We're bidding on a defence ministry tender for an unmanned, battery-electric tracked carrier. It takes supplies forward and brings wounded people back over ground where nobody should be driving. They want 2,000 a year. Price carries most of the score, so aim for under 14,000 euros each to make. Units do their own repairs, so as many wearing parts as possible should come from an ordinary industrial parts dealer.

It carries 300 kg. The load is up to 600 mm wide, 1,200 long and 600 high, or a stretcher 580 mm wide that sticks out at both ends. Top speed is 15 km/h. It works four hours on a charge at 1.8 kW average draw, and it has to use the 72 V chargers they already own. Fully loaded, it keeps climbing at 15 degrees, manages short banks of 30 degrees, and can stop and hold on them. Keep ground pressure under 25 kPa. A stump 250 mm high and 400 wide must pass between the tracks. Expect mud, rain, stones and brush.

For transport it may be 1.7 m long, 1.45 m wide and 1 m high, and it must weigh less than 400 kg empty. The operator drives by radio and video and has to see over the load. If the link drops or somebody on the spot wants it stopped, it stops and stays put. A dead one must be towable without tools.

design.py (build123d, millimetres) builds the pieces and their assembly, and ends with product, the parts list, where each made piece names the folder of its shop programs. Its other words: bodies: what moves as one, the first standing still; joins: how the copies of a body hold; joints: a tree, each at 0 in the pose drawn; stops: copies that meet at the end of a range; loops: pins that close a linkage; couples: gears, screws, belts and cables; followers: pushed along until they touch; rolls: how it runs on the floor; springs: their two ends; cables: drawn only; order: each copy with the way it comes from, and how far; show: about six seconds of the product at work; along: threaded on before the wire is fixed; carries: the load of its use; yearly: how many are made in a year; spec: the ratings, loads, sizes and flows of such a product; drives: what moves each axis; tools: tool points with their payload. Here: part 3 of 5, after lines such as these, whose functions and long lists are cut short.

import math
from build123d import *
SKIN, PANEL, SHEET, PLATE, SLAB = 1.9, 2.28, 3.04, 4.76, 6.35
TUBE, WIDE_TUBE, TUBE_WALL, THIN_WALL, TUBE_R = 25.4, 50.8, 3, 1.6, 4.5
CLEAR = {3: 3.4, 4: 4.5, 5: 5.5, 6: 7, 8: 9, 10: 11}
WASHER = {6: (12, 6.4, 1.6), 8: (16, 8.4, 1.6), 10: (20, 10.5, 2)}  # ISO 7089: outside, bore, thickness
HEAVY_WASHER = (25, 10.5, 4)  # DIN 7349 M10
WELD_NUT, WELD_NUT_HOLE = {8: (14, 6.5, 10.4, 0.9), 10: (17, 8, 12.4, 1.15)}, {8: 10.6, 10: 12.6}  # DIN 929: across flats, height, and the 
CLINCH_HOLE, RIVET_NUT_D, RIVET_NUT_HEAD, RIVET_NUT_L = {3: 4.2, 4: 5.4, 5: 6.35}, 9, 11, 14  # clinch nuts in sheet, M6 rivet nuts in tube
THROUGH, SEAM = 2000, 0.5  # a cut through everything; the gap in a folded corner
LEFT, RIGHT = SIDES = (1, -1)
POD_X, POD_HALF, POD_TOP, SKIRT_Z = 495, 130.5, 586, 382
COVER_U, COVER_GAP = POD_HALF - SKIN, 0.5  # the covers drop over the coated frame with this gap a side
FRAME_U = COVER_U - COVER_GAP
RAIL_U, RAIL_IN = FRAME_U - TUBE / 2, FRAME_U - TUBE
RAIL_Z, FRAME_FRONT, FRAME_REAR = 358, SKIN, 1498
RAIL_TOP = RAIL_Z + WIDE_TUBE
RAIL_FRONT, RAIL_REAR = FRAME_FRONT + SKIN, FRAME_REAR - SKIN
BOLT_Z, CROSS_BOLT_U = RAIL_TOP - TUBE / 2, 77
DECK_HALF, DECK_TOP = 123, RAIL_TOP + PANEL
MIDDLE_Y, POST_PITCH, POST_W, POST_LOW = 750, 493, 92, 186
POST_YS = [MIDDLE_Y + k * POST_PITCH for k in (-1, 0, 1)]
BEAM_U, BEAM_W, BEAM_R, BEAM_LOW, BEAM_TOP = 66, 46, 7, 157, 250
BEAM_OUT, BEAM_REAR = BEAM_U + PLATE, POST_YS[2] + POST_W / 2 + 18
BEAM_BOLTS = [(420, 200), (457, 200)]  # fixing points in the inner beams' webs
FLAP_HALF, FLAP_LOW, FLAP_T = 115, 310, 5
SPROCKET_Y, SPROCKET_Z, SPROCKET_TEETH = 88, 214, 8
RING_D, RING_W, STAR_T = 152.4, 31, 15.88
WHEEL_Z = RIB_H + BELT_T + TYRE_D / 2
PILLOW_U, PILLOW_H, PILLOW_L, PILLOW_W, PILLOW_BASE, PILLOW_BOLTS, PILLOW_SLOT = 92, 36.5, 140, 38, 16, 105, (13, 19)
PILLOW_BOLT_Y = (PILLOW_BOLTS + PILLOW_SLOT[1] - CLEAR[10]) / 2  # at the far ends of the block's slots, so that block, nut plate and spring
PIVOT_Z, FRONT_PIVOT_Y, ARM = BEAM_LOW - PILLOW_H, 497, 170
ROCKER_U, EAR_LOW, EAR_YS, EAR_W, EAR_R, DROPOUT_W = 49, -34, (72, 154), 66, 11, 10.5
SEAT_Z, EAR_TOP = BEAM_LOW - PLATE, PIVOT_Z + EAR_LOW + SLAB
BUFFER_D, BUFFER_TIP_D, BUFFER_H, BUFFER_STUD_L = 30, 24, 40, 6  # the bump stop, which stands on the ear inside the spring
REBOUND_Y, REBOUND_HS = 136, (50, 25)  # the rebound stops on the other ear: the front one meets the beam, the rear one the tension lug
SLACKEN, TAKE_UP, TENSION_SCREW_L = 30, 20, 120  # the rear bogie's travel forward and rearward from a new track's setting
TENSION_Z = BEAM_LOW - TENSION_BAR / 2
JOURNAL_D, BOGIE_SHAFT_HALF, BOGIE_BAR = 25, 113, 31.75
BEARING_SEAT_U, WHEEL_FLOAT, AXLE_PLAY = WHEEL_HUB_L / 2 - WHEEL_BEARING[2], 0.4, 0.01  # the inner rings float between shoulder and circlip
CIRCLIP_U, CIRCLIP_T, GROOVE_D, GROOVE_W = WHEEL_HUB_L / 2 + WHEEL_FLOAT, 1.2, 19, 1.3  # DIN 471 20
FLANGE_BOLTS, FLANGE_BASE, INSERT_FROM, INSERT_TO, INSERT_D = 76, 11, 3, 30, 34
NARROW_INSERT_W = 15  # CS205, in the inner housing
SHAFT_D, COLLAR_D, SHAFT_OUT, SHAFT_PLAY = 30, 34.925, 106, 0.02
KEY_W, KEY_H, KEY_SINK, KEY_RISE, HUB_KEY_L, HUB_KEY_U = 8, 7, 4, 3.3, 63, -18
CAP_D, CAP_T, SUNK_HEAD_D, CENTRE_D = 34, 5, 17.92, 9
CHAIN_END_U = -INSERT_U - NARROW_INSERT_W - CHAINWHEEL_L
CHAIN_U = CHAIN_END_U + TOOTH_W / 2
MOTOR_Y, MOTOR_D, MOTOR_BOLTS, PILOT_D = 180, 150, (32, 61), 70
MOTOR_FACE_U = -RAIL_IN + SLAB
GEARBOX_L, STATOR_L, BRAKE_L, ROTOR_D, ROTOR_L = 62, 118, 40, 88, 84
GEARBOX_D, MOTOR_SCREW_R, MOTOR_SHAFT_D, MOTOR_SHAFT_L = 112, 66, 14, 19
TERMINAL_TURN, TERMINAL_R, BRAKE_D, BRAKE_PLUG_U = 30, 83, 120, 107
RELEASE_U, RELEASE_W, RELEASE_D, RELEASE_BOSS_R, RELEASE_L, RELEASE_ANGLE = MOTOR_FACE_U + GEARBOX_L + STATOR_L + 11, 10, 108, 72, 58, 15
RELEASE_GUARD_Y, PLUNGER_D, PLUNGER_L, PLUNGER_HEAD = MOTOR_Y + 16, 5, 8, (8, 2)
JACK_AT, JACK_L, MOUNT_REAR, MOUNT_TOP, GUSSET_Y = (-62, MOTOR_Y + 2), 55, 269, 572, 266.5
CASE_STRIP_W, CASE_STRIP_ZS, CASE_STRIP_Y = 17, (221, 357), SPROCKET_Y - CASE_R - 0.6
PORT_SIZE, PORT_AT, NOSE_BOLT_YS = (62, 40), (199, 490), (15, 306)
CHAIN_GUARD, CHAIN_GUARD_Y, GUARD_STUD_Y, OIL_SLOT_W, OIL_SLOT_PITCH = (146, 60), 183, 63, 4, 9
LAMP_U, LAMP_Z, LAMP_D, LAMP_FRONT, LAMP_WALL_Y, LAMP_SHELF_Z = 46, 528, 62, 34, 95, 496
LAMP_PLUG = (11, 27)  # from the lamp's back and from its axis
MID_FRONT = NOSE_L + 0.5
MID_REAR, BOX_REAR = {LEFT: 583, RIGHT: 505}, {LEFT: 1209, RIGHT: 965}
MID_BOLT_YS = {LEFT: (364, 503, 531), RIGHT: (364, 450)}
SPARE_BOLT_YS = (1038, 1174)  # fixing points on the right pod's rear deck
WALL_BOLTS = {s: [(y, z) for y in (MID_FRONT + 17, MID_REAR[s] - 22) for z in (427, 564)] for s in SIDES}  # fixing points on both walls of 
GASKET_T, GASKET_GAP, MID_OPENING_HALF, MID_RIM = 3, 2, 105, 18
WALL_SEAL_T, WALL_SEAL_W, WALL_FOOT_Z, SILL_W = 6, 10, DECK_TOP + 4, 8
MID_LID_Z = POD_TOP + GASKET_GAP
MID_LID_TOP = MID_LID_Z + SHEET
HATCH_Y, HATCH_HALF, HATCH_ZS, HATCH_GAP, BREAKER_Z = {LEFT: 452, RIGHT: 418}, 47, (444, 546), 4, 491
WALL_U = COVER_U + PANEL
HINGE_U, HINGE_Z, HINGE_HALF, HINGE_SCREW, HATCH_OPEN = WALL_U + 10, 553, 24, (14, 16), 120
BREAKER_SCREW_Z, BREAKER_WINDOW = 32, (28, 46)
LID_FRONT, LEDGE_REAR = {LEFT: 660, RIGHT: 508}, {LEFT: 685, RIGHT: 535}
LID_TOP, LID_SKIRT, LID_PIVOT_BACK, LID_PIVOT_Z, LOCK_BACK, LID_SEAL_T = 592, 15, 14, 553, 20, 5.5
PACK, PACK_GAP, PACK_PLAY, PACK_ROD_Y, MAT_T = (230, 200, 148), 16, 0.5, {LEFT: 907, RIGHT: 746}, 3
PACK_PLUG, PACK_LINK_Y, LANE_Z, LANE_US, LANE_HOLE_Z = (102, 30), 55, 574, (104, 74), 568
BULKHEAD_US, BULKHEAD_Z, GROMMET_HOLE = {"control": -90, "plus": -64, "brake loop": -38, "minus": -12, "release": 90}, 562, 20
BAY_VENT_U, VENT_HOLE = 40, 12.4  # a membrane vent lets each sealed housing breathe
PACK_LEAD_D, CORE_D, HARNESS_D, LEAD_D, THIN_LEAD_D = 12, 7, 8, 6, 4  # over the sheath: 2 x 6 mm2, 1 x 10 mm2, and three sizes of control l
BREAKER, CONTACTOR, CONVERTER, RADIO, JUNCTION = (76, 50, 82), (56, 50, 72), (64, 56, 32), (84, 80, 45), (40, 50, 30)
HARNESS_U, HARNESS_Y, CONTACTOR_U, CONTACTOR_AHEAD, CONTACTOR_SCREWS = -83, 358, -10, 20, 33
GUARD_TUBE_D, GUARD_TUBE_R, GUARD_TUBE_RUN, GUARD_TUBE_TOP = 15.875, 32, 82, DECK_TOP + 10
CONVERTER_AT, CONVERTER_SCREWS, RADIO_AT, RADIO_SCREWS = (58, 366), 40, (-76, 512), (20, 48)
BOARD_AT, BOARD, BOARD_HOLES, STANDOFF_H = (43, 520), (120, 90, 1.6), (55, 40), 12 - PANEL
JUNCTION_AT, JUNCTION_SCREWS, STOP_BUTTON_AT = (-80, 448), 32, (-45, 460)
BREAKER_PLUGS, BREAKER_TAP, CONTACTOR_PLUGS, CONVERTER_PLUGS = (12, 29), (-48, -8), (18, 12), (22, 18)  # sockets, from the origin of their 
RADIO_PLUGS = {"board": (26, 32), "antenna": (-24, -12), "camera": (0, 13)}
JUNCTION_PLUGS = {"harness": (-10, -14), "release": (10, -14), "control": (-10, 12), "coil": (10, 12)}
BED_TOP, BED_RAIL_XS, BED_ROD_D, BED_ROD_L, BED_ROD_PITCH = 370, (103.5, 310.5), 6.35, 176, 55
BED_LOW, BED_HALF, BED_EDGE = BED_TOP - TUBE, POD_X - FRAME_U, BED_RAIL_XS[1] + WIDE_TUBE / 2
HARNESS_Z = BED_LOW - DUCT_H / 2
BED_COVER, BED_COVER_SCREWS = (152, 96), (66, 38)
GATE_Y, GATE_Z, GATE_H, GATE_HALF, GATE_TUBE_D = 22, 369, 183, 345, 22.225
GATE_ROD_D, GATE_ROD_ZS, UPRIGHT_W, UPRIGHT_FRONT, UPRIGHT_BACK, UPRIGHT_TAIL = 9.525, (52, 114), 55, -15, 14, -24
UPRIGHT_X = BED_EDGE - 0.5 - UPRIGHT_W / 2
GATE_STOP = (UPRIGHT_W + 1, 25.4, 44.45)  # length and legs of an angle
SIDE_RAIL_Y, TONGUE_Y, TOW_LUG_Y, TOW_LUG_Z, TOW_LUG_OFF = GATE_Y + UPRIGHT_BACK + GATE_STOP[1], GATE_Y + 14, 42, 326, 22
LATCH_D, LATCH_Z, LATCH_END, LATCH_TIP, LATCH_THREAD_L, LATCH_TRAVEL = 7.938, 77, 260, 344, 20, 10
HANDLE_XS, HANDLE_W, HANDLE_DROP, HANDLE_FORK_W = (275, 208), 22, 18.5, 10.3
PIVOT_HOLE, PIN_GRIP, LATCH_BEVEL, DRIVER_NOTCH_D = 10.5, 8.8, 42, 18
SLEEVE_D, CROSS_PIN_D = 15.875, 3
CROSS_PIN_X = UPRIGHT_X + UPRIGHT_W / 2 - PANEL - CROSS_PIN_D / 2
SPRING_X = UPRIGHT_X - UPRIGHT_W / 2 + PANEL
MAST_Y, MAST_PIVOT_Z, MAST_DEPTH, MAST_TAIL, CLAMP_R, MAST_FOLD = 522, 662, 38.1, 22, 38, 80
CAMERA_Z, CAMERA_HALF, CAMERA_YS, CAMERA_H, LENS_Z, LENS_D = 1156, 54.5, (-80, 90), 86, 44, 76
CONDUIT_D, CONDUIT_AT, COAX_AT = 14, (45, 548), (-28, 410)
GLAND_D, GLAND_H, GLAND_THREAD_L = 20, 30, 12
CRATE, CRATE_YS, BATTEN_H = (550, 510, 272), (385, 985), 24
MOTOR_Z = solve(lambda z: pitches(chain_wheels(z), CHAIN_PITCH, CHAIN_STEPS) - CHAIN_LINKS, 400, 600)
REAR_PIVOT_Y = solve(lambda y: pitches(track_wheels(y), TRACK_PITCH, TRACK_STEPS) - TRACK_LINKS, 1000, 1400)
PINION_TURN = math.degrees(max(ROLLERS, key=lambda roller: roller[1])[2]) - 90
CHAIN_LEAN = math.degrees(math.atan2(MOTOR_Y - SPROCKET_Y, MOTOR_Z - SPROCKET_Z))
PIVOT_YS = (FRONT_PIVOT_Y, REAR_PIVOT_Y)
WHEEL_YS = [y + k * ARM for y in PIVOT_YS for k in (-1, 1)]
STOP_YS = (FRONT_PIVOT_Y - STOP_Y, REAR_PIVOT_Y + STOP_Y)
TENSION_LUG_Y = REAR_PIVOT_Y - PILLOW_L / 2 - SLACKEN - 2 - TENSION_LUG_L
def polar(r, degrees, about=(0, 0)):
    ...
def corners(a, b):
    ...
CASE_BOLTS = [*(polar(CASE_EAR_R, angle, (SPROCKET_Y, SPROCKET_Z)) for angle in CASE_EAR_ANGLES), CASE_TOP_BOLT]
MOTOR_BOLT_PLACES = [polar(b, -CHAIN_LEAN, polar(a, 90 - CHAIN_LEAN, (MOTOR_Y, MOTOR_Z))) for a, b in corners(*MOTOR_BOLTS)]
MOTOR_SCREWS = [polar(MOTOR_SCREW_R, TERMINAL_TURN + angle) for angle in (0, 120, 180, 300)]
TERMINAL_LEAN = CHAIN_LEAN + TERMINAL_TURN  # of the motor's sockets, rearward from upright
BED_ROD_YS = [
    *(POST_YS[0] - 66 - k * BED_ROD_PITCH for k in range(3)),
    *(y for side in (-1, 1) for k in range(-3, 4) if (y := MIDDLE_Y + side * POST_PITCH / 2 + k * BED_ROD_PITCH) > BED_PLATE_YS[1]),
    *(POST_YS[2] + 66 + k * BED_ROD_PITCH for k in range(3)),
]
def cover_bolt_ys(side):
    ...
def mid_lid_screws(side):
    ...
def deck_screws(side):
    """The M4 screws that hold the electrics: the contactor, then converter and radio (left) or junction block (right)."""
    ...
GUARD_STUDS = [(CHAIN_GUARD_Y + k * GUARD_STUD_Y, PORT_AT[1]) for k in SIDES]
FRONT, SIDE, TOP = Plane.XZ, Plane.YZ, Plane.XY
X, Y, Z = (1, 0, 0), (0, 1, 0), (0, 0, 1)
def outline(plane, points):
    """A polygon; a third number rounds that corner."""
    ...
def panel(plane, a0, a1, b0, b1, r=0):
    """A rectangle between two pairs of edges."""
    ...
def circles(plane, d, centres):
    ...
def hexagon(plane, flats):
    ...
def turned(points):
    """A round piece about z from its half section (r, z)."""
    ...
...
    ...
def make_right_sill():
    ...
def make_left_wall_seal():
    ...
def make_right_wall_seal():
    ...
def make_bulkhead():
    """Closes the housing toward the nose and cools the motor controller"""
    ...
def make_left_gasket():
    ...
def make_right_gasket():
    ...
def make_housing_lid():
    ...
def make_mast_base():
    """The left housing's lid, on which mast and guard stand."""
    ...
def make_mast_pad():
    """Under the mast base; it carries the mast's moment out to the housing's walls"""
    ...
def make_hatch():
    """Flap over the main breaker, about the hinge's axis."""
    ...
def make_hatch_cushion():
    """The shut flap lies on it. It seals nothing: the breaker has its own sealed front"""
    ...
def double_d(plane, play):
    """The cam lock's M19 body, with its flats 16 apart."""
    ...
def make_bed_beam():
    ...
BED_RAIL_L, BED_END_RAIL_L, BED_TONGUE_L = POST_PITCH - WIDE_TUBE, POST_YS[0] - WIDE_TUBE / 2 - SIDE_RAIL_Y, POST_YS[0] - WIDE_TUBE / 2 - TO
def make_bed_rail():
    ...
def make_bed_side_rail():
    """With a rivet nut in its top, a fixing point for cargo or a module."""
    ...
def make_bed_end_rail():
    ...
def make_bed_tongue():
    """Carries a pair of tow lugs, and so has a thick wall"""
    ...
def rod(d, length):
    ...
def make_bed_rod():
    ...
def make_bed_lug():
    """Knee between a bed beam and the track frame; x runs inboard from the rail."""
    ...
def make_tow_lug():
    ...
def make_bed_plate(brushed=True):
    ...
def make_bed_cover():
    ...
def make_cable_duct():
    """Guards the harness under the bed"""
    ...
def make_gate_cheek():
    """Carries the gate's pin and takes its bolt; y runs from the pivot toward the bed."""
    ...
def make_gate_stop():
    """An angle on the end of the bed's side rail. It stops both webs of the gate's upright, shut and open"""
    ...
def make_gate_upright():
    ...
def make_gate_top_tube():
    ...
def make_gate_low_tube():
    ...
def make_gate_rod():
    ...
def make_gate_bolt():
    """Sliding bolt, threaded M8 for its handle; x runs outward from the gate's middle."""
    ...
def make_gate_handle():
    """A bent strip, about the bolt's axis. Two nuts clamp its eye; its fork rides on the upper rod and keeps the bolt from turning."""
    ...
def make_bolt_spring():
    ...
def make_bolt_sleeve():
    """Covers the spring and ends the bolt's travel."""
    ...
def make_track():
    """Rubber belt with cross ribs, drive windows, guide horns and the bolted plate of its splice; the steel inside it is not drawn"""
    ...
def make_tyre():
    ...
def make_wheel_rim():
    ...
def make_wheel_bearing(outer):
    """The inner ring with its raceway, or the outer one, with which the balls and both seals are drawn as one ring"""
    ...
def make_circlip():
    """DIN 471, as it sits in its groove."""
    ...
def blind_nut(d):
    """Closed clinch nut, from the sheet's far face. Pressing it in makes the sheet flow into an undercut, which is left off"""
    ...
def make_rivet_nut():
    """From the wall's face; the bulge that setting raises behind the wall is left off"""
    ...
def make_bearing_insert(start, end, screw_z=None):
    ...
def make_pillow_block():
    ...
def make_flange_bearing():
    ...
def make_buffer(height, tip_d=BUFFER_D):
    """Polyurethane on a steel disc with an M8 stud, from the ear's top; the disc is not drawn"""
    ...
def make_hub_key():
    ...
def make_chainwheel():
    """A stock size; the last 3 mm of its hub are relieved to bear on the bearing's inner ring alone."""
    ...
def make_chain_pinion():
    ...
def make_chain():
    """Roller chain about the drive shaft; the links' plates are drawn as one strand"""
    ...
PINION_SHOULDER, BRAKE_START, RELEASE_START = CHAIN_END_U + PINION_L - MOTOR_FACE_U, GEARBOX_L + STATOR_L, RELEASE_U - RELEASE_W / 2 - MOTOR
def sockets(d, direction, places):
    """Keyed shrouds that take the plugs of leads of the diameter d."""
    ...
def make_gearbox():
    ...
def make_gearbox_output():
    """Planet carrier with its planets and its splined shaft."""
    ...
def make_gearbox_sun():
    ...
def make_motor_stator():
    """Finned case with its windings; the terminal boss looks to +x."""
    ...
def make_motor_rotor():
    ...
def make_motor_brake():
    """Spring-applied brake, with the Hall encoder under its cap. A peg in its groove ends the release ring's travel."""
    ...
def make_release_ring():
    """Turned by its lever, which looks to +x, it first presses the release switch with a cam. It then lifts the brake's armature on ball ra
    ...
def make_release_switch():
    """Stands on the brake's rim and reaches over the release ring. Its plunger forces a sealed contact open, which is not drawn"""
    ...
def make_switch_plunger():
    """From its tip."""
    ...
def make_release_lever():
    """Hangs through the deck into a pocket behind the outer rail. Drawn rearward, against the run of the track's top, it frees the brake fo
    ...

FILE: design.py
def make_battery_pack():
    """With its handle sunk into the top; one keyed socket takes its lead, the other the charger's, so that it is charged where it stands.
    The link lead to its neighbour takes the nearer of the two small sockets."""
    w, d, h = PACK
    links = sockets(THIN_LEAD_D, UP, [(0, k * PACK_LINK_Y, h) for k in SIDES])
    with BuildPart() as pack:
        extrude(panel(TOP, -w / 2, w / 2, -d / 2, d / 2, 10), h, dir=Z)
        extrude(panel(TOP.offset(h), -65, 65, -38, 38, 8), 26, both=True, mode=Mode.SUBTRACT)
        with Locations((0, 0, h - 4)):
            Box(130, 20, 8)
        with Locations(*[(k * PACK_PLUG[0], PACK_PLUG[1], h + 8) for k in SIDES]):
            Box(20, 44, 18)
        add(links)
    return pack.part


def flanged_box(w, d, h, foot_w, foot_d, holes, lead_d, plug_places):
    """Case of an electric unit on a 3 mm foot, with its sockets on top."""
    plugs = sockets(lead_d, UP, [(x, y, h) for x, y in plug_places])
    with BuildPart() as unit:
        extrude(panel(TOP, -foot_w / 2, foot_w / 2, -foot_d / 2, foot_d / 2, 3), 3, dir=Z)
        extrude(panel(TOP, -w / 2, w / 2, -d / 2, d / 2, 4), h, dir=Z)
        extrude(circles(TOP, CLEAR[4], holes), 3, dir=Z, mode=Mode.SUBTRACT)
        add(plugs)
    return unit.part


def make_contactor():
    return flanged_box(*CONTACTOR, 40, 78, [(0, k * CONTACTOR_SCREWS) for k in SIDES], CORE_D, corners(*CONTACTOR_PLUGS))


def make_converter():
    return flanged_box(*CONVERTER, 92, 56, [(k * CONVERTER_SCREWS, 0) for k in SIDES], LEAD_D, [(k * CONVERTER_PLUGS[0], CONVERTER_PLUGS[1]) for k in SIDES])


def make_radio():
    return flanged_box(*RADIO, 84, 108, corners(*RADIO_SCREWS), LEAD_D, RADIO_PLUGS.values())


def make_junction_block():
    return flanged_box(*JUNCTION, 30, 76, [(0, k * JUNCTION_SCREWS) for k in SIDES], HARNESS_D, JUNCTION_PLUGS.values())


def make_breaker():
    """From the wall's inner face, x outward."""
    (w, h), (deep, wide, high) = BREAKER_WINDOW, BREAKER
    plugs = sockets(PACK_LEAD_D, UP, [(u - COVER_U, 0, high / 2) for u in LANE_US]) + sockets(CORE_D, IN, [(-deep, k * BREAKER_PLUGS[0], BREAKER_PLUGS[1]) for k in SIDES])
    taps = [sockets(LEAD_D, (0, k, 0), [(BREAKER_TAP[0], k * wide / 2, BREAKER_TAP[1])])[0] for k in SIDES]
    with BuildPart() as breaker:
        extrude(panel(SIDE, -wide / 2, wide / 2, -high / 2, high / 2, 3), -deep, dir=X)
        extrude(panel(SIDE, -w / 2, w / 2, -h / 2, h / 2, 1), PANEL + 1, dir=X)
        with Locations((PANEL + 2, 0, 8)):
            Box(6, 18, 9)
        add(plugs + taps)
        extrude(circles(SIDE, 4, [(0, k * BREAKER_SCREW_Z) for k in SIDES]), -9, dir=X, mode=Mode.SUBTRACT)
    return breaker.part


def make_hinge_leaf(fixed):
    """Half of a plastic friction hinge about its axis y; a lug on the fixed half stops the other."""
    k, thick = (1, HINGE_U - WALL_U) if fixed else (-1, HINGE_U - WALL_U - HATCH_GAP - SKIN)
    with BuildPart() as leaf:
        extrude(panel(SIDE, -HINGE_HALF, HINGE_HALF, k * 5.3, k * 24, 2), -thick, dir=X)
        for y0, y1 in ((-HINGE_HALF, -8.2), (8.2, HINGE_HALF)) if fixed else ((-8, 8),):
            extrude(circles(FRONT.offset(-y0), 10, [(0, 0)]), y1 - y0, dir=Y)
            extrude(panel(FRONT.offset(-y0), -4, 0, 0, k * 8), y1 - y0, dir=Y)
        if fixed:
            extrude(circles(FRONT, 4, [(0, 0)]), HINGE_HALF, both=True)
            extrude(outline(FRONT, [polar(6, HATCH_OPEN - 90), polar(11, HATCH_OPEN - 90), (-1, 12), (-1, 6)]), 6, both=True)
        else:
            extrude(circles(FRONT, 4.1, [(0, 0)]), HINGE_HALF, both=True, mode=Mode.SUBTRACT)
        extrude(circles(SIDE, CLEAR[4], [(j * HINGE_SCREW[0], k * HINGE_SCREW[1]) for j in SIDES]), thick, both=True, mode=Mode.SUBTRACT)
    return leaf.part


def make_lamp():
    """From its back, z forward; an M8 stud holds it."""
    r, length = LAMP_D / 2, LAMP_WALL_Y - LAMP_FRONT
    plug = sockets(THIN_LEAD_D, OUT, [(LAMP_PLUG[1], 0, LAMP_PLUG[0])])
    with BuildPart() as lamp:
        revolve(outline(FRONT, [(0, -12), (4, -12), (4, 0), (20, 0), (r - 3, 22), (r - 3, length - 12), (r, length - 12), (r, length, 2), (r - 5, length), (r - 5, length - 6), (0, length - 6)]), Axis.Z)
        extrude(circles(SIDE, THIN_LEAD_D + 6, [(0, LAMP_PLUG[0])]), LAMP_PLUG[1], dir=X)
        add(plug)
    return lamp.part


def make_lamp_lens():
    with BuildPart() as lens:
        extrude(circles(TOP, LAMP_D - 10, [(0, 0)]), 2, dir=Z)
        for radius, count in ((0.01, 1), (9.5, 6), (19, 12)):
            with Locations((0, 0, 2)), PolarLocations(radius, count):
                Cone(4, 2, 2.5, align=(Align.CENTER, Align.CENTER, Align.MIN))
    return lens.part


def make_camera():
    """From the panel's face, z forward; its M56 barrel takes a lock ring."""
    r = LENS_D / 2
    return turned([(0, -45), (26, -45), (26, -12), (28, -12), (28, 0), (r, 0), (r, 7, 1.5), (r - 3, 7), (r - 3, 5), (17, 5), (17, 7), (14, 7), (12, 3), (0, 6)])


def make_antenna():
    with BuildPart() as antenna:
        extrude(panel(TOP, -13, 13, -9, 9, 3), 36, dir=Z)
        extrude(circles(SIDE, 2.5, [(0, 31)]), 76, both=True)
        for k in SIDES:  # tip caps
            extrude(circles(SIDE.offset(k * 76), 4, [(0, 31)]), -k * 14, dir=X)
        extrude(circles(TOP, 8, [(0, 0)]), -13, dir=Z)
    return antenna.part


def make_vent():
    return turned([(0, -8), (6, -8), (6, 0), (8.5, 0), (8.5, 10, 3), (0, 10)])


def make_conduit_elbow():
    """From the camera box's rear wall: out, sideways, then down."""
    with BuildPart() as elbow:
        extrude(circles(FRONT, 16, [(0, 0)]), -10, dir=Y)
        extrude(circles(FRONT, 23, [(0, 0)]), 30, dir=Y)
        with Locations((22, 32, 6)):
            Box(66, 22, 24)
        extrude(circles(TOP.offset(-16), 21, [(42, 32)]), 44, dir=Z)
    return elbow.part


def make_cable_tie():
    def loop(grow):
        w, d = TUBE / 2 + grow, MAST_DEPTH / 2 + grow
        return outline(TOP, [(-w, -d, TUBE_R + grow), (w, -d, TUBE_R + grow), (w, d + CONDUIT_D + 0.5, 7 + grow), (-w / 2, d + CONDUIT_D + 0.5, 4), (-w, d - 2, 4)])

    with BuildPart() as tie:
        extrude(loop(1), 2, both=True)
        extrude(loop(0), 2, both=True, mode=Mode.SUBTRACT)
        with Locations((4, -MAST_DEPTH / 2 - 2.5, 0)):
            Box(6, 4, 6)
    return tie.part


def make_mast_lever():
    """Cam lever on an M8 stud, from the cheek's face."""
    with BuildPart() as lever:
        extrude(circles(TOP, 8, [(0, 0)]), -48, dir=Z)
        extrude(circles(TOP, 22, [(0, 0)]), 5, dir=Z)
        extrude(circles(FRONT, 20, [(0, 14)]), 8, both=True)
        extrude(outline(FRONT, [(4, 16), (24, 20, 16), (46, 11, 24), (62, 10, 3), (62, 18, 3), (46, 20, 24), (24, 28, 24), (4, 23)]), 7, both=True)
    return lever.part


def make_coax_socket():
    return turned([(0, -14), (6, -14), (6, 0), (11, 0), (11, 6), (8, 6), (8, 50), (11, 50), (11, 72), (8, 72), (8, 84), (5, 100), (0, 100)])


def make_conduit_gland():
    """From the mast base's top; it grips the conduit, and seals on the cable inside it and on the base"""
    with BuildPart() as gland:
        revolve(outline(FRONT, [(0, -GLAND_THREAD_L), (GLAND_D / 2, -GLAND_THREAD_L), (GLAND_D / 2, 0), (12, 0), (12, GLAND_H, 3), (0, GLAND_H)]), Axis.Z)
        extrude(hexagon(TOP, 26), 6, dir=Z)
        extrude(circles(TOP.offset(GLAND_H), CONDUIT_D + 0.4, [(0, 0)]), -GLAND_H / 2, dir=Z, mode=Mode.SUBTRACT)
    return gland.part


def make_harness_seal():
    """Rubber bush in each end of a harness tube, which grips the cable; drawn open"""
    bore = GUARD_TUBE_D / 2 - THIN_WALL + 0.4
    return turned([(HARNESS_D / 2 + 0.2, -10), (bore - 0.6, -10), (bore, -8), (bore, 0), (GUARD_TUBE_D / 2, 0), (GUARD_TUBE_D / 2, 3), (HARNESS_D / 2 + 0.2, 3)])


def make_grommet(wall):
    """For a 20 mm hole, about the wall's middle. Its membrane closes on the cable, and is drawn open"""
    r, grip = GROMMET_HOLE / 2, wall / 2
    half = [(r, grip), (r + 2, grip), (r + 1, grip + 2), (7.2, grip + 2)]
    return turned(half + [(a, -z) for a, z in half[::-1]])


def make_stop_button():
    return turned([(0, -44), (10.5, -44), (10.5, -12), (11, -12), (11, 0), (15, 0), (15, 10), (9, 10), (9, 18), (20, 18), (20, 26, 4), (0, 30)])


def make_lock_body():
    """Quarter-turn lock, from the lid's top."""
    with BuildPart() as body:
        revolve(outline(FRONT, [(0, 0), (14, 0), (13, 4), (0, 4)]), Axis.Z)
        extrude(double_d(TOP, 0), -7.5, dir=Z)
        Hole(6.55)
    return body.part


def make_lock_barrel():
    seat = POD_TOP - SKIN - LID_TOP
    with BuildPart() as barrel:
        revolve(outline(FRONT, [(0, seat), (8, seat), (8, -7.6), (6.5, -7.6), (6.5, 4.1), (12, 4.1), (12, 8), (0, 8)]), Axis.Z)
        extrude(panel(TOP.offset(8), -23, 23, -3, 3, 2), 6, dir=Z)
        extrude(panel(TOP.offset(seat), -4, 4, -4, 4), 0.2 - SHEET, dir=Z)
        extrude(circles(TOP.offset(seat - SHEET), 5, [(0, 0)]), 12, dir=Z, mode=Mode.SUBTRACT)
    return barrel.part


def make_lock_cam():
    """Its two ramps of 9 degrees draw the lid down on the seal."""
    with BuildPart() as cam:
        extrude(outline(TOP, [(-18, 9, 5), (-18, -30, 8), (18, -30, 8), (18, 9, 5)]), SHEET, dir=Z)
        for k in SIDES:
            extrude(outline(FRONT, [(k * 5, SHEET), (k * 18, SHEET - 2), (k * 18, SHEET)]), 40, both=True, mode=Mode.SUBTRACT)
        extrude(panel(TOP, -4.1, 4.1, -4.1, 4.1), SHEET, both=True, mode=Mode.SUBTRACT)
    return cam.part


def make_mast_bush():
    """For a 16 mm hole, from the mast head's top."""
    return turned([(6, -8), (7.6, -8), (8.4, -SHEET - 0.1), (7.95, -SHEET - 0.1), (7.95, 0), (9.5, 0), (9.5, 3), (6, 3)])


def make_crate(upper):
    """Wooden cargo crate, from the middle of its underside."""
    w, d, h = CRATE
    low = 0 if not upper else 6
    with BuildPart() as crate:
        extrude(panel(TOP.offset(low), -w / 2 + 3, w / 2 - 3, -d / 2 + 3, d / 2 - 3), h - 22 * upper - low, dir=Z)
        top = h - 22 * upper
        for z in (low, top - 22):  # floor and lid
            extrude(panel(TOP.offset(z), -w / 2, w / 2, -d / 2, d / 2), 22, dir=Z)
        for k in SIDES:
            extrude(outline(SIDE.offset(k * 150), [(-d / 2, top), (-d / 2, top + 10), (60 - d / 2, top + BATTEN_H), (d / 2 - 60, top + BATTEN_H), (d / 2, top + 10), (d / 2, top)]), 30, both=True)
            extrude(panel(FRONT.offset(d / 2), k * 150 - 20, k * 150 + 20, top - 75, top), 5, both=True)  # hinge or hasp
            if upper:
                extrude(panel(TOP, k * 150 - 30, k * 150 + 30, 20 - d / 2, d / 2 - 20), low, dir=Z)
            else:
                extrude(outline(SIDE.offset(k * 80 - 23), [(3 - d / 2, 90), (-30 - d / 2, 110), (-30 - d / 2, 225), (3 - d / 2, 245)]), 46, dir=X)
        for x, y in corners(w / 2 - 24, d / 2 - 24):  # corner irons and their rivets
            with Locations((x, y, top / 2)):
                Box(50, 50, 136)
            extrude(circles(FRONT.offset(-y), 16, [(x, top / 2 + z) for z in (-54, 0, 54)]), 28, both=True)
    return crate.part


# ---------------------------------------------------------------- fasteners, to ISO sizes

HEX = {5: (8, 3.5), 6: (10, 4), 8: (13, 5.3), 10: (16, 6.4), 12: (18, 7.5)}  # across flats, height of the head
LOCK_NUT = {4: (7, 3.2, 5), 8: (13, 6.8, 9.2)}  # across flats, height of the hexagon, height over the collar
BUTTON = {3: (5.7, 1.65, 2), 4: (7.6, 2.2, 2.5), 5: (9.5, 2.75, 3)}  # head, its height, key


def hex_bolt(d, length):
    with BuildPart() as bolt:
        extrude(hexagon(TOP, HEX[d][0]), HEX[d][1], dir=Z)
        extrude(circles(TOP, d, [(0, 0)]), -length, dir=Z)
    return bolt.part


def flange_bolt():
    """DIN 6921 M6 x 16."""
    with BuildPart() as bolt:
        revolve(outline(FRONT, [(0, -16), (3, -16), (3, 0), (7.1, 0), (7.1, 1.1), (4.5, 2.4), (0, 2.4)]), Axis.Z)
        extrude(hexagon(TOP, HEX[6][0]), 6.6, dir=Z)
    return bolt.part


def wing_nut():
    """DIN 315 M6."""
    with BuildPart() as piece:
        revolve(outline(FRONT, [(0, 0), (6, 0), (5, 7.8), (0, 7.8)]), Axis.Z)
        for k in SIDES:
            extrude(outline(FRONT, [(k * 4, 1.5), (k * 15, 11, 2), (k * 15, 15.6, 2), (k * 9, 15.6, 2), (k * 4, 7.8)]), 1.2, both=True)
        Hole(3)
    return piece.part


def socket_screw(half_section, top, key):
    with BuildPart() as screw:
        revolve(outline(FRONT, half_section), Axis.Z)
        extrude(hexagon(TOP.offset(top), key), -0.55 * key, dir=Z, mode=Mode.SUBTRACT)
    return screw.part


def button_screw(d, length):
    head, h, key = BUTTON[d]
    return socket_screw([(0, -length), (d / 2, -length), (d / 2, 0), (head / 2, 0), (head / 2, 0.15 * h), (0.4 * head, 0.6 * h), (0.2 * head, h), (0, h)], h, key)


def set_screw(d, length):
    return socket_screw([(0, -length), (0.4 * d, -length), (d / 2, 0.1 * d - length), (d / 2, 0), (0, 0)], 0, d / 2)


def nut(d, flats, h):
    with BuildPart() as piece:
        extrude(hexagon(TOP, flats), h, dir=Z)
        Hole(d / 2)
    return piece.part


def weld_nut(d):
    """From the plate's face, with its collar in the plate's hole; its three projections are melted down."""
    flats, h, collar_d, collar_h = WELD_NUT[d]
    with BuildPart() as piece:
        extrude(hexagon(TOP, flats), h - collar_h, dir=Z)
        extrude(circles(TOP, collar_d, [(0, 0)]), -collar_h, dir=Z)
        extrude(circles(TOP, d, [(0, 0)]), h, both=True, mode=Mode.SUBTRACT)
    return piece.part


def lock_nut(d):
    flats, h, collar = LOCK_NUT[d]
    with BuildPart() as piece:
        extrude(hexagon(TOP, flats), h, dir=Z)
        extrude(circles(TOP, 0.9 * flats, [(0, 0)]), collar, dir=Z)
        Hole(d / 2)
    return piece.part


def cap_screw(d, length):
    return socket_screw([(0, -length), (d / 2, -length), (d / 2, 0), (0.75 * d + 0.5, 0), (0.75 * d + 0.5, d), (0, d)], d, d - 1)


def make_board_spacer():
    """Closed clinch standoff, from the deck's top; its head lies flush in the deck."""
    r = CLINCH_HOLE[3] / 2
    return turned([(0, -PANEL), (r, -PANEL), (r, STANDOFF_H), (1.5, STANDOFF_H), (1.5, STANDOFF_H - 7), (0, STANDOFF_H - 7)])


# ---------------------------------------------------------------- places

UP, DOWN, OUT, IN, AHEAD, BACK = Z, (0, 0, -1), X, (-1, 0, 0), (0, -1, 0), Y
HALF_TURN = Rot(0, 0, 180)


def spot(side, u, y, z):
    return (side * (POD_X + u), y, z)


def way(side, direction):
    return (side * direction[0], direction[1], direction[2])


def aimed(point, direction):
    """A piece's z along direction; its x points up, or across if z is upright."""
    return Plane(point, x_dir=X if direction[2] else Z, z_dir=direction).location


def at(side, u, y, z, direction=UP):
    return aimed(spot(side, u, y, z), way(side, direction))


def facing(side, k, u, y, z):
    """An upright piece at k x u whose x points away from the track's middle."""
    return Pos(spot(side, k * u, y, z)) * Rot(0, 0, 0 if side * k > 0 else 180)


def across(k):
    return OUT if k > 0 else IN


def on_motor(side, turn):
    """On the gearbox's mounting face, turned about the motor's axis."""
    return Pos(spot(side, MOTOR_FACE_U, MOTOR_Y, MOTOR_Z)) * Rot(turn, 0, 0) * aimed((0, 0, 0), way(side, OUT))


ENDS = (Pos(0, MIDDLE_Y, 0) * Pos(0, -MIDDLE_Y, 0), Pos(0, MIDDLE_Y, 0) * HALF_TURN * Pos(0, -MIDDLE_Y, 0))  # the bed's rear half is its front half turned round
GATES = [end * Pos(0, GATE_Y, GATE_Z) for end in ENDS]
LATCHES = [gate * Pos(0, 0, LATCH_Z) * Rot(0, 0, turn) for gate in GATES for turn in (0, 180)]
ALONG_X = aimed((0, 0, 0), X)
CAMERA = Pos(POD_X, MAST_Y, CAMERA_Z)
CROSS_TUBES = {s: [(FRAME_FRONT + TUBE / 2, 90), (POST_YS[0], 180), (PACK_ROD_Y[s], 0), (POST_YS[2], 180), (FRAME_REAR - TUBE / 2, -90)] for s in SIDES}
PACK_YS = {s: [PACK_ROD_Y[s] + k * (PACK[1] + PACK_GAP) / 2 for k in (-1, 1)] for s in SIDES}
LID_PIVOT_Y = {s: BOX_REAR[s] - LID_PIVOT_BACK for s in SIDES}
LOCK_Y = {s: LEDGE_REAR[s] + LOCK_BACK for s in SIDES}
COVER_BOLTS = {s: [(k, POD_HALF if y not in MID_BOLT_YS[s] else WALL_U, y) for y in cover_bolt_ys(s) for k in SIDES] for s in SIDES}
CRATE_Z = BED_TOP + BED_ROD_D
CASE_U = FRAME_U + SKIN

MOTOR_BOLT_U, CASE_BOLT_U, WALL_GROMMET_T = RAIL_IN + WASHER[8][2], CASE_U + WASHER[6][2], PANEL + SEAM + SKIN
FLANGE_PLACES = [(SPROCKET_Y, SPROCKET_Z + k * FLANGE_BOLTS / 2) for k in SIDES]
PILLOW_PLACES = [(s, k * PILLOW_U, y + j * PILLOW_BOLT_Y) for s in SIDES for y in PIVOT_YS for k in SIDES for j in SIDES]
SPRING_PLACES = [(s, k * PILLOW_U, y) for s in SIDES for y in STOP_YS for k in SIDES]
REBOUND_PLACES = [[(s, k * PILLOW_U, y) for s in SIDES for k in SIDES] for y in (FRONT_PIVOT_Y + REBOUND_Y, REAR_PIVOT_Y - REBOUND_Y)]
NUT_PLATE_Z, JACK_Z = BEAM_LOW + PLATE, MOTOR_Z - GEARBOX_D / 2 - JACK_L
CROSS_TUBE_NUTS = {s: [(FRAME_FRONT, BOLT_Z, AHEAD), (PACK_ROD_Y[s], RAIL_TOP, UP), (FRAME_REAR, BOLT_Z, BACK)] for s in SIDES}


def copies(piece, places):
    return [place * piece for place in places]


if __name__ == "__main__":
    assembly = Compound(children=[
        # Track frames
        at(LEFT, RAIL_U, 0, RAIL_Z + WIDE_TUBE / 2) * make_left_outer_rail(),  # Left outer rail-1
        at(RIGHT, RAIL_U, 0, RAIL_Z + WIDE_TUBE / 2) * make_right_outer_rail(),  # Right outer rail-1
        at(LEFT, -RAIL_U, 0, RAIL_Z + WIDE_TUBE / 2) * make_left_inner_rail(),  # Left inner rail-1
        at(RIGHT, -RAIL_U, 0, RAIL_Z + WIDE_TUBE / 2) * make_right_inner_rail(),  # Right inner rail-1
        at(LEFT, -RAIL_U, 0, RAIL_Z + WIDE_TUBE / 2) * make_left_rail_stub(),  # Left rail stub-1
        at(RIGHT, -RAIL_U, 0, RAIL_Z + WIDE_TUBE / 2) * make_right_rail_stub(),  # Right rail stub-1
        *copies(make_rail_cap(), [at(s, k * RAIL_U, y, RAIL_Z + WIDE_TUBE / 2, BACK) for s in SIDES for y in (FRAME_FRONT, RAIL_REAR) for k in SIDES]),  # Rail cap
        *copies(make_cross_tube(), [at(s, 0, y, BOLT_Z) * Rot(turn, 0, 0) for s in SIDES for y, turn in CROSS_TUBES[s]]),  # Cross tube
        at(LEFT, 0, 0, RAIL_TOP) * make_left_deck(),  # Left deck-1
        at(RIGHT, 0, 0, RAIL_TOP) * make_right_deck(),  # Right deck-1
        *copies(make_post(), [facing(s, k, FRAME_U, y, 0) for s in SIDES for k in SIDES for y in POST_YS]),  # Post
        at(LEFT, BEAM_U, 0, 0) * make_left_outer_beam(),  # Left outer beam-1
        at(RIGHT, BEAM_U, 0, 0) * make_right_outer_beam(),  # Right outer beam-1
        at(LEFT, -BEAM_U, 0, 0) * make_left_inner_beam(),  # Left inner beam-1
        at(RIGHT, -BEAM_U, 0, 0) * make_right_inner_beam(),  # Right inner beam-1
        *copies(make_horn_plate(), [at(s, k * (BEAM_U - PLATE / 2), 0, 0) for s in SIDES for k in SIDES]),  # Horn plate
        *copies(make_tension_lug(), [at(s, k * PILLOW_U, TENSION_LUG_Y, TENSION_Z, BACK) for s in SIDES for k in SIDES]),  # Tension lug
        *copies(make_motor_plate(), [at(s, MOTOR_FACE_U - SLAB / 2, 0, 0) for s in SIDES]),  # Motor plate
        *copies(make_case_strip(), [at(s, MOTOR_FACE_U - CASE_STRIP_W / 2, CASE_STRIP_Y, 0) for s in SIDES]),  # Case strip
        *copies(make_release_guard(), [facing(s, 1, RAIL_IN, RELEASE_GUARD_Y, RAIL_Z) for s in SIDES]),  # Release guard
        *copies(make_motor_gusset(), [facing(s, 1, MOTOR_FACE_U, GUSSET_Y, DECK_TOP) for s in SIDES]),  # Motor gusset
        *copies(make_lamp_wall(), [facing(s, 1, 0, LAMP_WALL_Y + SKIN / 2, DECK_TOP) for s in SIDES]),  # Lamp wall
        *copies(make_lamp_shelf(), [at(s, 0, LAMP_WALL_Y, LAMP_SHELF_Z) for s in SIDES]),  # Lamp shelf
        *copies(make_harness_tube(), [facing(s, 1, HARNESS_U, HARNESS_Y, HARNESS_Z) for s in SIDES]),  # Harness tube
        *copies(weld_nut(10), [at(s, *JACK_AT, DECK_TOP) for s in SIDES]),  # Jack nut
        *copies(make_battery_tray(), [at(s, 0, y, DECK_TOP) for s in SIDES for y in PACK_YS[s]]),  # Battery tray
        *copies(make_rivet_nut(), [*(at(s, k * FRAME_U, y, BOLT_Z, across(k)) for s in SIDES for k, _, y in COVER_BOLTS[s]), *(at(RIGHT, -FRAME_U, y, BOLT_Z, IN) for y in SPARE_BOLT_YS)]),  # Rail nut
        *copies(make_rivet_nut(), [at(s, k * CROSS_BOLT_U, y, z, direction) for s in SIDES for y, z, direction in CROSS_TUBE_NUTS[s] for k in SIDES]),  # Cross tube nut
        *copies(blind_nut(4), [at(s, u, y, RAIL_TOP, DOWN) for s in SIDES for u, y in deck_screws(s)]),  # Deck nut
        *copies(flange_bolt(), [at(s, -BEAM_OUT, y, z, IN) for s in SIDES for y, z in BEAM_BOLTS]),  # Beam bolt with nylon patch
        # Bed
        *copies(make_bed_beam(), [Pos(0, y, BED_TOP - TUBE / 2) for y in POST_YS]),  # Bed beam
        *copies(make_bed_rail(), [end * Pos(k * BED_RAIL_XS[0], MIDDLE_Y - POST_PITCH / 2, BED_TOP - TUBE / 2) for end in ENDS for k in SIDES]),  # Bed rail
        *copies(make_bed_side_rail(), [end * Pos(k * BED_RAIL_XS[1], MIDDLE_Y - POST_PITCH / 2, BED_TOP - TUBE / 2) for end in ENDS for k in SIDES]),  # Bed side rail
        *copies(make_rivet_nut(), [end * Pos(k * BED_RAIL_XS[1], MIDDLE_Y - POST_PITCH / 2, BED_TOP) for end in ENDS for k in SIDES]),  # Bed rail nut
        *copies(make_bed_end_rail(), [end * Pos(k * BED_RAIL_XS[1], SIDE_RAIL_Y + BED_END_RAIL_L / 2, BED_TOP - TUBE / 2) for end in ENDS for k in SIDES]),  # Bed end rail
        *copies(make_bed_tongue(), [end * Pos(k * BED_RAIL_XS[0], TONGUE_Y + BED_TONGUE_L / 2, BED_TOP - TUBE / 2) for end in ENDS for k in SIDES]),  # Bed tongue
        *copies(make_bed_rod(), [aimed((k * sum(BED_RAIL_XS) / 2, y, BED_TOP + BED_ROD_D / 2), X) for y in BED_ROD_YS for k in (1, 0, -1)]),  # Bed rod
        *copies(make_bed_lug(), [facing(s, -1, FRAME_U, y + k * (WIDE_TUBE + PLATE) / 2, 0) for s in SIDES for y in POST_YS for k in SIDES]),  # Bed lug
        *copies(make_tow_lug(), [Pos(s * BED_RAIL_XS[0] + k * TOW_LUG_OFF, TOW_LUG_Y, TOW_LUG_Z) for s in SIDES for k in SIDES]),  # Tow lug
        Pos(0, HARNESS_Y, BED_TOP) * make_bed_plate(),  # Bed plate-1
        Pos(0, HARNESS_Y, BED_TOP + SKIN) * make_bed_cover(),  # Bed cover-1
        *copies(blind_nut(4), [aimed((x, HARNESS_Y + y, BED_TOP), DOWN) for x, y in corners(*BED_COVER_SCREWS)]),  # Bed plate nut
        *copies(button_screw(4, 8), [Pos(x, HARNESS_Y + y, BED_TOP + 2 * SKIN) for x, y in corners(*BED_COVER_SCREWS)]),  # Bed cover screw with nylon patch
        Pos(0, HARNESS_Y, BED_LOW) * make_cable_duct(),  # Cable duct-1
        *copies(make_gate_cheek(), [gate * Pos(k * (BED_EDGE + PLATE / 2), 0, 0) for gate in GATES for k in SIDES]),  # Gate cheek
        *copies(make_gate_stop(), [gate * Pos(k * (BED_EDGE - GATE_STOP[0] / 2), SIDE_RAIL_Y - GATE_Y, UPRIGHT_BACK + SLAB) * Rot(180, 0, 0) for gate in GATES for k in SIDES]),  # Gate stop
        # Gates
        *copies(make_gate_upright(), [gate * Pos(k * UPRIGHT_X, 0, 0) for gate in GATES for k in (1, 0, -1)]),  # Gate upright
        *copies(make_gate_top_tube(), [gate * Pos(0, 0, GATE_H) * ALONG_X for gate in GATES]),  # Gate top tube
        *copies(make_gate_low_tube(), [gate * Pos(k * UPRIGHT_X / 2, 0, 0) * ALONG_X for gate in GATES for k in SIDES]),  # Gate low tube
        *copies(make_gate_rod(), [gate * Pos(0, 0, z) * ALONG_X for gate in GATES for z in GATE_ROD_ZS]),  # Gate rod
        *copies(make_gate_bolt(), [latch * Rot(90 * SIDES[k % 2], 0, 0) for k, latch in enumerate(LATCHES)]),  # Gate bolt
        *copies(make_gate_handle(), LATCHES),  # Gate handle
        *copies(nut(8, 13, 4), [latch * aimed((HANDLE_XS[0], 0, 0), OUT) for latch in LATCHES]),  # Handle nut
        *copies(lock_nut(8), [latch * aimed((HANDLE_XS[0] - SHEET, 0, 0), IN) for latch in LATCHES]),  # Handle lock nut
        *copies(make_bolt_spring(), [latch * Pos(SPRING_X, 0, 0) * ALONG_X for latch in LATCHES]),  # Bolt spring
        *copies(make_bolt_sleeve(), [latch * Pos(SPRING_X, 0, 0) * ALONG_X for latch in LATCHES]),  # Bolt sleeve
        *copies(rod(CROSS_PIN_D, 16), [latch * aimed((CROSS_PIN_X, 0, 0), Y) for latch in LATCHES]),  # Spring pin
        *copies(turned([(0, -3), (8, -3), (8, 0), (5, 0), (5, PIN_GRIP), (4, PIN_GRIP), (4, PIN_GRIP + 1.05), (5, PIN_GRIP + 1.05), (5, 11.5), (4.2, 12.5), (0, 12.5)]),
                [latch * Pos(CROSS_PIN_X + CROSS_PIN_D / 2, 0, -LATCH_Z) * ALONG_X for latch in LATCHES]),  # Gate pin
        *copies(sleeve(16, 8, 1), [latch * Pos(CROSS_PIN_X + CROSS_PIN_D / 2 + PIN_GRIP + 0.02, 0, -LATCH_Z) * ALONG_X for latch in LATCHES]),  # Gate clip
        # Drive shafts and sprockets
        *copies(make_flange_bearing(), [at(s, BEAM_OUT, SPROCKET_Y, SPROCKET_Z, OUT) for s in SIDES]),  # Flange bearing
        *copies(make_bearing_insert(INSERT_FROM, INSERT_TO, INSERT_TO - 5), [at(s, BEAM_OUT, SPROCKET_Y, SPROCKET_Z, OUT) for s in SIDES]),  # Flange bearing insert
        *copies(make_flange_bearing(), [at(s, -BEAM_OUT, SPROCKET_Y, SPROCKET_Z, IN) for s in SIDES]),  # Inner flange bearing
        *copies(make_bearing_insert(INSERT_FROM, INSERT_FROM + NARROW_INSERT_W), [at(s, -BEAM_OUT, SPROCKET_Y, SPROCKET_Z, IN) for s in SIDES]),  # Inner flange bearing insert
        *copies(make_case_seal(), [at(s, MOTOR_FACE_U, SPROCKET_Y, SPROCKET_Z, IN) for s in SIDES]),  # Case seal
        *copies(hex_bolt(8, 30), [at(s, k * (BEAM_OUT + FLANGE_BASE), y, z, across(k)) for s in SIDES for k in SIDES for y, z in FLANGE_PLACES]),  # Flange bolt with thread lock
        *copies(weld_nut(8), [at(s, k * (BEAM_U - PLATE), y, z, across(-k)) for s in SIDES for k in SIDES for y, z in FLANGE_PLACES]),  # Flange nut
        *copies(set_screw(6, 6), [at(s, BEAM_OUT + INSERT_TO - 5, SPROCKET_Y, SPROCKET_Z - (JOURNAL_D - SHAFT_PLAY) / 2 - 6, DOWN) for s in SIDES]),  # Shaft set screw
        *copies(make_drive_shaft(), [at(s, 0, SPROCKET_Y, SPROCKET_Z, OUT) for s in SIDES]),  # Drive shaft
        *copies(make_hub_key(), [at(s, HUB_KEY_U, SPROCKET_Y, SPROCKET_Z + SHAFT_D / 2 - KEY_SINK, OUT) for s in SIDES]),  # Hub key
        *copies(make_sprocket_hub(), [at(s, 0, SPROCKET_Y, SPROCKET_Z, OUT) for s in SIDES]),  # Sprocket hub
        *copies(make_sprocket_star(), [at(s, 0, SPROCKET_Y, SPROCKET_Z, OUT) for s in SIDES]),  # Sprocket star
        *copies(make_sprocket_ring(), [at(s, k * STAR_T / 2, SPROCKET_Y, SPROCKET_Z, across(k)) for s in SIDES for k in SIDES]),  # Sprocket ring
        # Gearmotors and chains
        *copies(make_gearbox(), [on_motor(s, -CHAIN_LEAN) for s in SIDES]),  # Gearbox
        *copies(make_gearbox_output(), [on_motor(s, PINION_TURN) for s in SIDES]),  # Gearbox output
        *copies(make_gearbox_sun(), [on_motor(s, 0) for s in SIDES]),  # Gearbox sun
        *copies(make_motor_stator(), [on_motor(s, -TERMINAL_LEAN) for s in SIDES]),  # Motor stator
        *copies(make_motor_rotor(), [on_motor(s, 0) for s in SIDES]),  # Motor rotor
        *copies(make_motor_brake(), [on_motor(s, -TERMINAL_LEAN) for s in SIDES]),  # Motor brake
        *copies(make_release_ring(), [on_motor(s, 180) for s in SIDES]),  # Brake release ring
        *copies(make_release_switch(), [on_motor(s, -TERMINAL_LEAN) for s in SIDES]),  # Release switch
        *copies(make_switch_plunger(), [on_motor(s, -TERMINAL_LEAN) * aimed((BRAKE_D / 2, 0, RELEASE_START + RELEASE_W / 2), OUT) for s in SIDES]),  # Release switch plunger
        *copies(make_release_lever(), [at(s, RELEASE_U, MOTOR_Y, MOTOR_Z - RELEASE_BOSS_R, DOWN) for s in SIDES]),  # Brake release lever with thread lock
        *copies(cap_screw(6, 20), [on_motor(s, -CHAIN_LEAN) * aimed((a, b, GEARBOX_L - 10), DOWN) for s in SIDES for a, b in MOTOR_SCREWS]),  # Motor screw with thread lock
        *copies(sleeve(*WASHER[8]), [at(s, -RAIL_IN, y, z, IN) for s in SIDES for y, z in MOTOR_BOLT_PLACES]),  # Motor washer
        *copies(hex_bolt(8, 20), [at(s, -MOTOR_BOLT_U, y, z, IN) for s in SIDES for y, z in MOTOR_BOLT_PLACES]),  # Motor bolt with thread lock
        *copies(hex_bolt(10, JACK_L), [at(s, *JACK_AT, JACK_Z, DOWN) for s in SIDES]),  # Jack screw
        *copies(nut(10, 16, 8.4), [at(s, *JACK_AT, RAIL_TOP, DOWN) for s in SIDES]),  # Jack lock nut
        *copies(make_chain_pinion(), [on_motor(s, PINION_TURN) * Pos(0, 0, -MOTOR_FACE_U) for s in SIDES]),  # Chain pinion
        *copies(make_chainwheel(), [at(s, 0, SPROCKET_Y, SPROCKET_Z, OUT) for s in SIDES]),  # Chainwheel
        *copies(make_end_cap(), [at(s, CHAIN_END_U, y, z, IN) for s in SIDES for y, z in ((SPROCKET_Y, SPROCKET_Z), (MOTOR_Y, MOTOR_Z))]),  # End cap
        *copies(socket_screw([(0, -20), (4, -20), (4, 4 - SUNK_HEAD_D / 2), (SUNK_HEAD_D / 2, 0), (0, 0)], 0, 5),
                [at(s, CHAIN_END_U - CAP_T, y, z, IN) for s in SIDES for y, z in ((SPROCKET_Y, SPROCKET_Z), (MOTOR_Y, MOTOR_Z))]),  # End screw with thread lock
        *copies(make_chain(), [at(s, CHAIN_U, SPROCKET_Y, SPROCKET_Z) for s in SIDES]),  # Chain
        *copies(make_chain_case_rim(), [at(s, -RAIL_U, 0, 0) for s in SIDES]),  # Chain case rim
        *copies(make_chain_case_cover(), [at(s, SKIN / 2 - CASE_U, 0, 0) for s in SIDES]),  # Chain case cover
        *copies(make_case_spacer(), [at(s, -FRAME_U, y, z, OUT) for s in SIDES for y, z in CASE_BOLTS]),  # Case spacer
        *copies(sleeve(*WASHER[6]), [at(s, -CASE_U, y, z, IN) for s in SIDES for y, z in CASE_BOLTS]),  # Chain case washer
        *copies(hex_bolt(6, 35), [at(s, -CASE_BOLT_U, y, z, IN) for s in SIDES for y, z in CASE_BOLTS]),  # Chain case bolt with nylon patch
        # Bogies and tracks
        *copies(make_bogie_shaft(), [at(s, 0, y, PIVOT_Z, OUT) for s in SIDES for y in PIVOT_YS]),  # Bogie shaft
        *copies(make_rocker(), [facing(s, k, ROCKER_U, y, PIVOT_Z) for s in SIDES for y in PIVOT_YS for k in SIDES]),  # Rocker
        *copies(make_pillow_block(), [at(s, k * PILLOW_U, y, PIVOT_Z, across(k)) for s in SIDES for y in PIVOT_YS for k in SIDES]),  # Pillow block
        *copies(make_bearing_insert(-14.3, 19.8, 16), [at(s, k * PILLOW_U, y, PIVOT_Z, across(k)) for s in SIDES for y in PIVOT_YS for k in SIDES]),  # Pillow block insert
        *copies(set_screw(6, 6), [at(s, k * (PILLOW_U + 16), y, PIVOT_Z - (JOURNAL_D - SHAFT_PLAY) / 2 - 6, DOWN) for s in SIDES for y in PIVOT_YS for k in SIDES]),  # Bogie set screw
        *copies(hex_bolt(10, 40), [at(*place, BEAM_LOW - PILLOW_BASE - HEAVY_WASHER[2], DOWN) for place in PILLOW_PLACES]),  # Pillow bolt with nylon patch
        *copies(sleeve(*HEAVY_WASHER), [at(*place, BEAM_LOW - PILLOW_BASE, DOWN) for place in PILLOW_PLACES]),  # Pillow washer
        *copies(make_nut_plate(), [at(s, k * PILLOW_U, y, NUT_PLATE_Z) * Rot(0, 0, turn) for s in SIDES for y, turn in zip(PIVOT_YS, (180, 0)) for k in SIDES]),  # Nut plate
        *copies(weld_nut(10), [at(*place, NUT_PLATE_Z + PLATE) for place in PILLOW_PLACES]),  # Pillow nut
        *copies(make_bogie_spring(), [at(*place, EAR_TOP) for place in SPRING_PLACES]),  # Bogie spring
        *copies(make_spring_seat(), [at(*place, BEAM_LOW) for place in SPRING_PLACES]),  # Spring seat
        *copies(make_buffer(BUFFER_H, BUFFER_TIP_D), [at(*place, EAR_TOP) for place in SPRING_PLACES]),  # Buffer with thread lock
        *copies(make_buffer(REBOUND_HS[0]), [at(*place, EAR_TOP) for place in REBOUND_PLACES[0]]),  # Front rebound buffer with thread lock
        *copies(make_buffer(REBOUND_HS[1]), [at(*place, EAR_TOP) for place in REBOUND_PLACES[1]]),  # Rear rebound buffer with thread lock
        *copies(hex_bolt(12, TENSION_SCREW_L), [at(s, k * PILLOW_U, REAR_PIVOT_Y - PILLOW_L / 2 - TENSION_SCREW_L, TENSION_Z, AHEAD) * Rot(0, 0, 30) for s in SIDES for k in SIDES]),  # Tension screw
        *copies(nut(12, 18, 10.8), [at(s, k * PILLOW_U, TENSION_LUG_Y, TENSION_Z, AHEAD) * Rot(0, 0, 30) for s in SIDES for k in SIDES]),  # Tension lock nut
        *copies(make_wheel_axle(), [at(s, 0, y, WHEEL_Z, OUT) for s in SIDES for y in WHEEL_YS]),  # Wheel axle
        *copies(make_wheel_rim(), [at(s, 0, y, WHEEL_Z, OUT) for s in SIDES for y in WHEEL_YS]),  # Wheel rim
        *copies(make_tyre(), [at(s, 0, y, WHEEL_Z, OUT) for s in SIDES for y in WHEEL_YS]),  # Tyre

        *copies(make_wheel_bearing(False), [at(s, k * BEARING_SEAT_U, y, WHEEL_Z, across(k)) for s in SIDES for y in WHEEL_YS for k in SIDES]),  # Wheel bearing inner
        *copies(make_wheel_bearing(True), [at(s, k * BEARING_SEAT_U, y, WHEEL_Z, across(k)) for s in SIDES for y in WHEEL_YS for k in SIDES]),  # Wheel bearing outer
        *copies(make_circlip(), [at(s, k * CIRCLIP_U, y, WHEEL_Z, across(k)) for s in SIDES for y in WHEEL_YS for k in SIDES]),  # Wheel circlip
        *copies(sleeve(*WASHER[10]), [at(s, k * (ROCKER_U + SLAB), y, WHEEL_Z, across(k)) for s in SIDES for y in WHEEL_YS for k in SIDES]),  # Axle washer
        *copies(hex_bolt(10, 25), [at(s, k * (ROCKER_U + SLAB + WASHER[10][2]), y, WHEEL_Z, across(k)) for s in SIDES for y in WHEEL_YS for k in SIDES]),  # Axle bolt with thread lock
        *copies(make_track(), [at(s, 0, 0, 0) for s in SIDES]),  # Track
        *copies(make_mud_flap(), [at(s, 0, FRAME_REAR, BOLT_Z) for s in SIDES]),  # Mud flap
        *copies(make_flap_strip(), [at(s, 0, FRAME_REAR + FLAP_T, BOLT_Z) for s in SIDES]),  # Flap strip
        *copies(hex_bolt(6, 20), [at(s, k * CROSS_BOLT_U, FRAME_REAR + FLAP_T + SHEET, BOLT_Z, BACK) for s in SIDES for k in SIDES]),  # Flap bolt with nylon patch
        # Covers
        at(LEFT, 0, 0, 0) * make_left_nose(),  # Left nose-1
        at(RIGHT, 0, 0, 0) * make_right_nose(),  # Right nose-1
        *copies(make_chain_guard(), [at(s, SKIN / 2 - COVER_U, CHAIN_GUARD_Y, PORT_AT[1]) for s in SIDES]),  # Chain guard
        *copies(turned([(0, 0), (2, 0), (2, 10), (0, 10)]), [at(s, -POD_HALF, y, z, OUT) for s in SIDES for y, z in GUARD_STUDS]),  # Guard stud
        *copies(lock_nut(4), [at(s, SKIN - COVER_U, y, z, OUT) for s in SIDES for y, z in GUARD_STUDS]),  # Guard nut
        *copies(flange_bolt(), [at(s, k * CROSS_BOLT_U, 0, BOLT_Z, AHEAD) for s in SIDES for k in SIDES]),  # Nose bolt with nylon patch
        *copies(flange_bolt(), [at(s, k * u, y, BOLT_Z, across(k)) for s in SIDES for k, u, y in COVER_BOLTS[s]]),  # Cover bolt with nylon patch
        *copies(flange_bolt(), [at(RIGHT, -FRAME_U, y, BOLT_Z, IN) for y in SPARE_BOLT_YS]),  # Spare bolt with nylon patch
        *copies(make_lamp(), [at(s, LAMP_U, LAMP_WALL_Y, LAMP_Z, AHEAD) for s in SIDES]),  # Lamp
        *copies(make_lamp_lens(), [at(s, LAMP_U, LAMP_FRONT + 6, LAMP_Z, AHEAD) for s in SIDES]),  # Lamp lens
        *copies(lock_nut(8), [at(s, LAMP_U, LAMP_WALL_Y + SKIN, LAMP_Z, BACK) for s in SIDES]),  # Lamp nut
        at(LEFT, 0, 0, 0) * make_left_housing(),  # Left housing-1
        at(RIGHT, 0, 0, 0) * make_right_housing(),  # Right housing-1
        *copies(blind_nut(5), [at(s, k * COVER_U, y, z, across(-k)) for s in SIDES for k in SIDES for y, z in WALL_BOLTS[s]]),  # Wall nut
        *copies(hex_bolt(5, 10), [at(s, k * WALL_U, y, z, across(k)) for s in SIDES for k in SIDES for y, z in WALL_BOLTS[s]]),  # Wall bolt with nylon patch
        *copies(make_bulkhead(), [facing(s, 1, 0, MID_FRONT + PANEL / 2, 0) for s in SIDES]),  # Bulkhead
        at(LEFT, 0, MID_REAR[LEFT] - PANEL / 2, 0) * make_left_housing_wall(),  # Left housing wall-1
        at(RIGHT, 0, MID_REAR[RIGHT] - PANEL / 2, 0) * make_right_housing_wall(),  # Right housing wall-1
        *copies(make_left_sill(), [at(LEFT, k * (COVER_U - SILL_W / 2), 0, WALL_FOOT_Z) for k in SIDES]),  # Left sill
        *copies(make_right_sill(), [at(RIGHT, k * (COVER_U - SILL_W / 2), 0, WALL_FOOT_Z) for k in SIDES]),  # Right sill
        at(LEFT, 0, 0, DECK_TOP) * make_left_wall_seal(),  # Left wall seal-1
        at(RIGHT, 0, 0, DECK_TOP) * make_right_wall_seal(),  # Right wall seal-1
        *copies(make_vent(), [at(s, BAY_VENT_U, MID_FRONT, BULKHEAD_Z, AHEAD) for s in SIDES]),  # Bay vent
        *copies(nut(12, 15, 4), [at(s, BAY_VENT_U, MID_FRONT + PANEL, BULKHEAD_Z, BACK) for s in SIDES]),  # Bay vent nut
        *copies(blind_nut(5), [at(s, u, y, POD_TOP - PANEL, DOWN) for s in SIDES for u, y in mid_lid_screws(s)]),  # Lid nut
        *copies(sleeve(10, 5.3, GASKET_GAP), [at(s, u, y, POD_TOP) for s in SIDES for u, y in mid_lid_screws(s)]),  # Lid spacer
        at(LEFT, 0, 0, POD_TOP) * make_left_gasket(),  # Left gasket-1
        at(RIGHT, 0, 0, POD_TOP) * make_right_gasket(),  # Right gasket-1
        at(LEFT, 0, 0, MID_LID_Z) * make_mast_base(),  # Mast base-1
        at(LEFT, 0, 0, MID_LID_Z) * make_mast_pad(),  # Mast pad-1
        at(RIGHT, 0, 0, MID_LID_Z) * make_housing_lid(),  # Housing lid-1
        *copies(hex_bolt(5, 12), [at(s, u, y, MID_LID_TOP) for s in SIDES for u, y in mid_lid_screws(s)]),  # Lid screw with nylon patch
        *copies(make_hatch(), [facing(s, 1, WALL_U + HATCH_GAP, HATCH_Y[s], HINGE_Z) for s in SIDES]),  # Hatch
        *copies(make_hatch_cushion(), [at(s, WALL_U, HATCH_Y[s], BREAKER_Z, OUT) for s in SIDES]),  # Hatch cushion
        *copies(make_hinge_leaf(True), [facing(s, 1, HINGE_U, HATCH_Y[s], HINGE_Z) for s in SIDES]),  # Hinge fixed leaf
        *copies(make_hinge_leaf(False), [facing(s, 1, HINGE_U, HATCH_Y[s], HINGE_Z) for s in SIDES]),  # Hinge moving leaf
        *copies(button_screw(4, 16), [at(s, HINGE_U, HATCH_Y[s] + k * HINGE_SCREW[0], HINGE_Z + HINGE_SCREW[1], OUT) for s in SIDES for k in SIDES]),  # Hinge screw with nylon patch
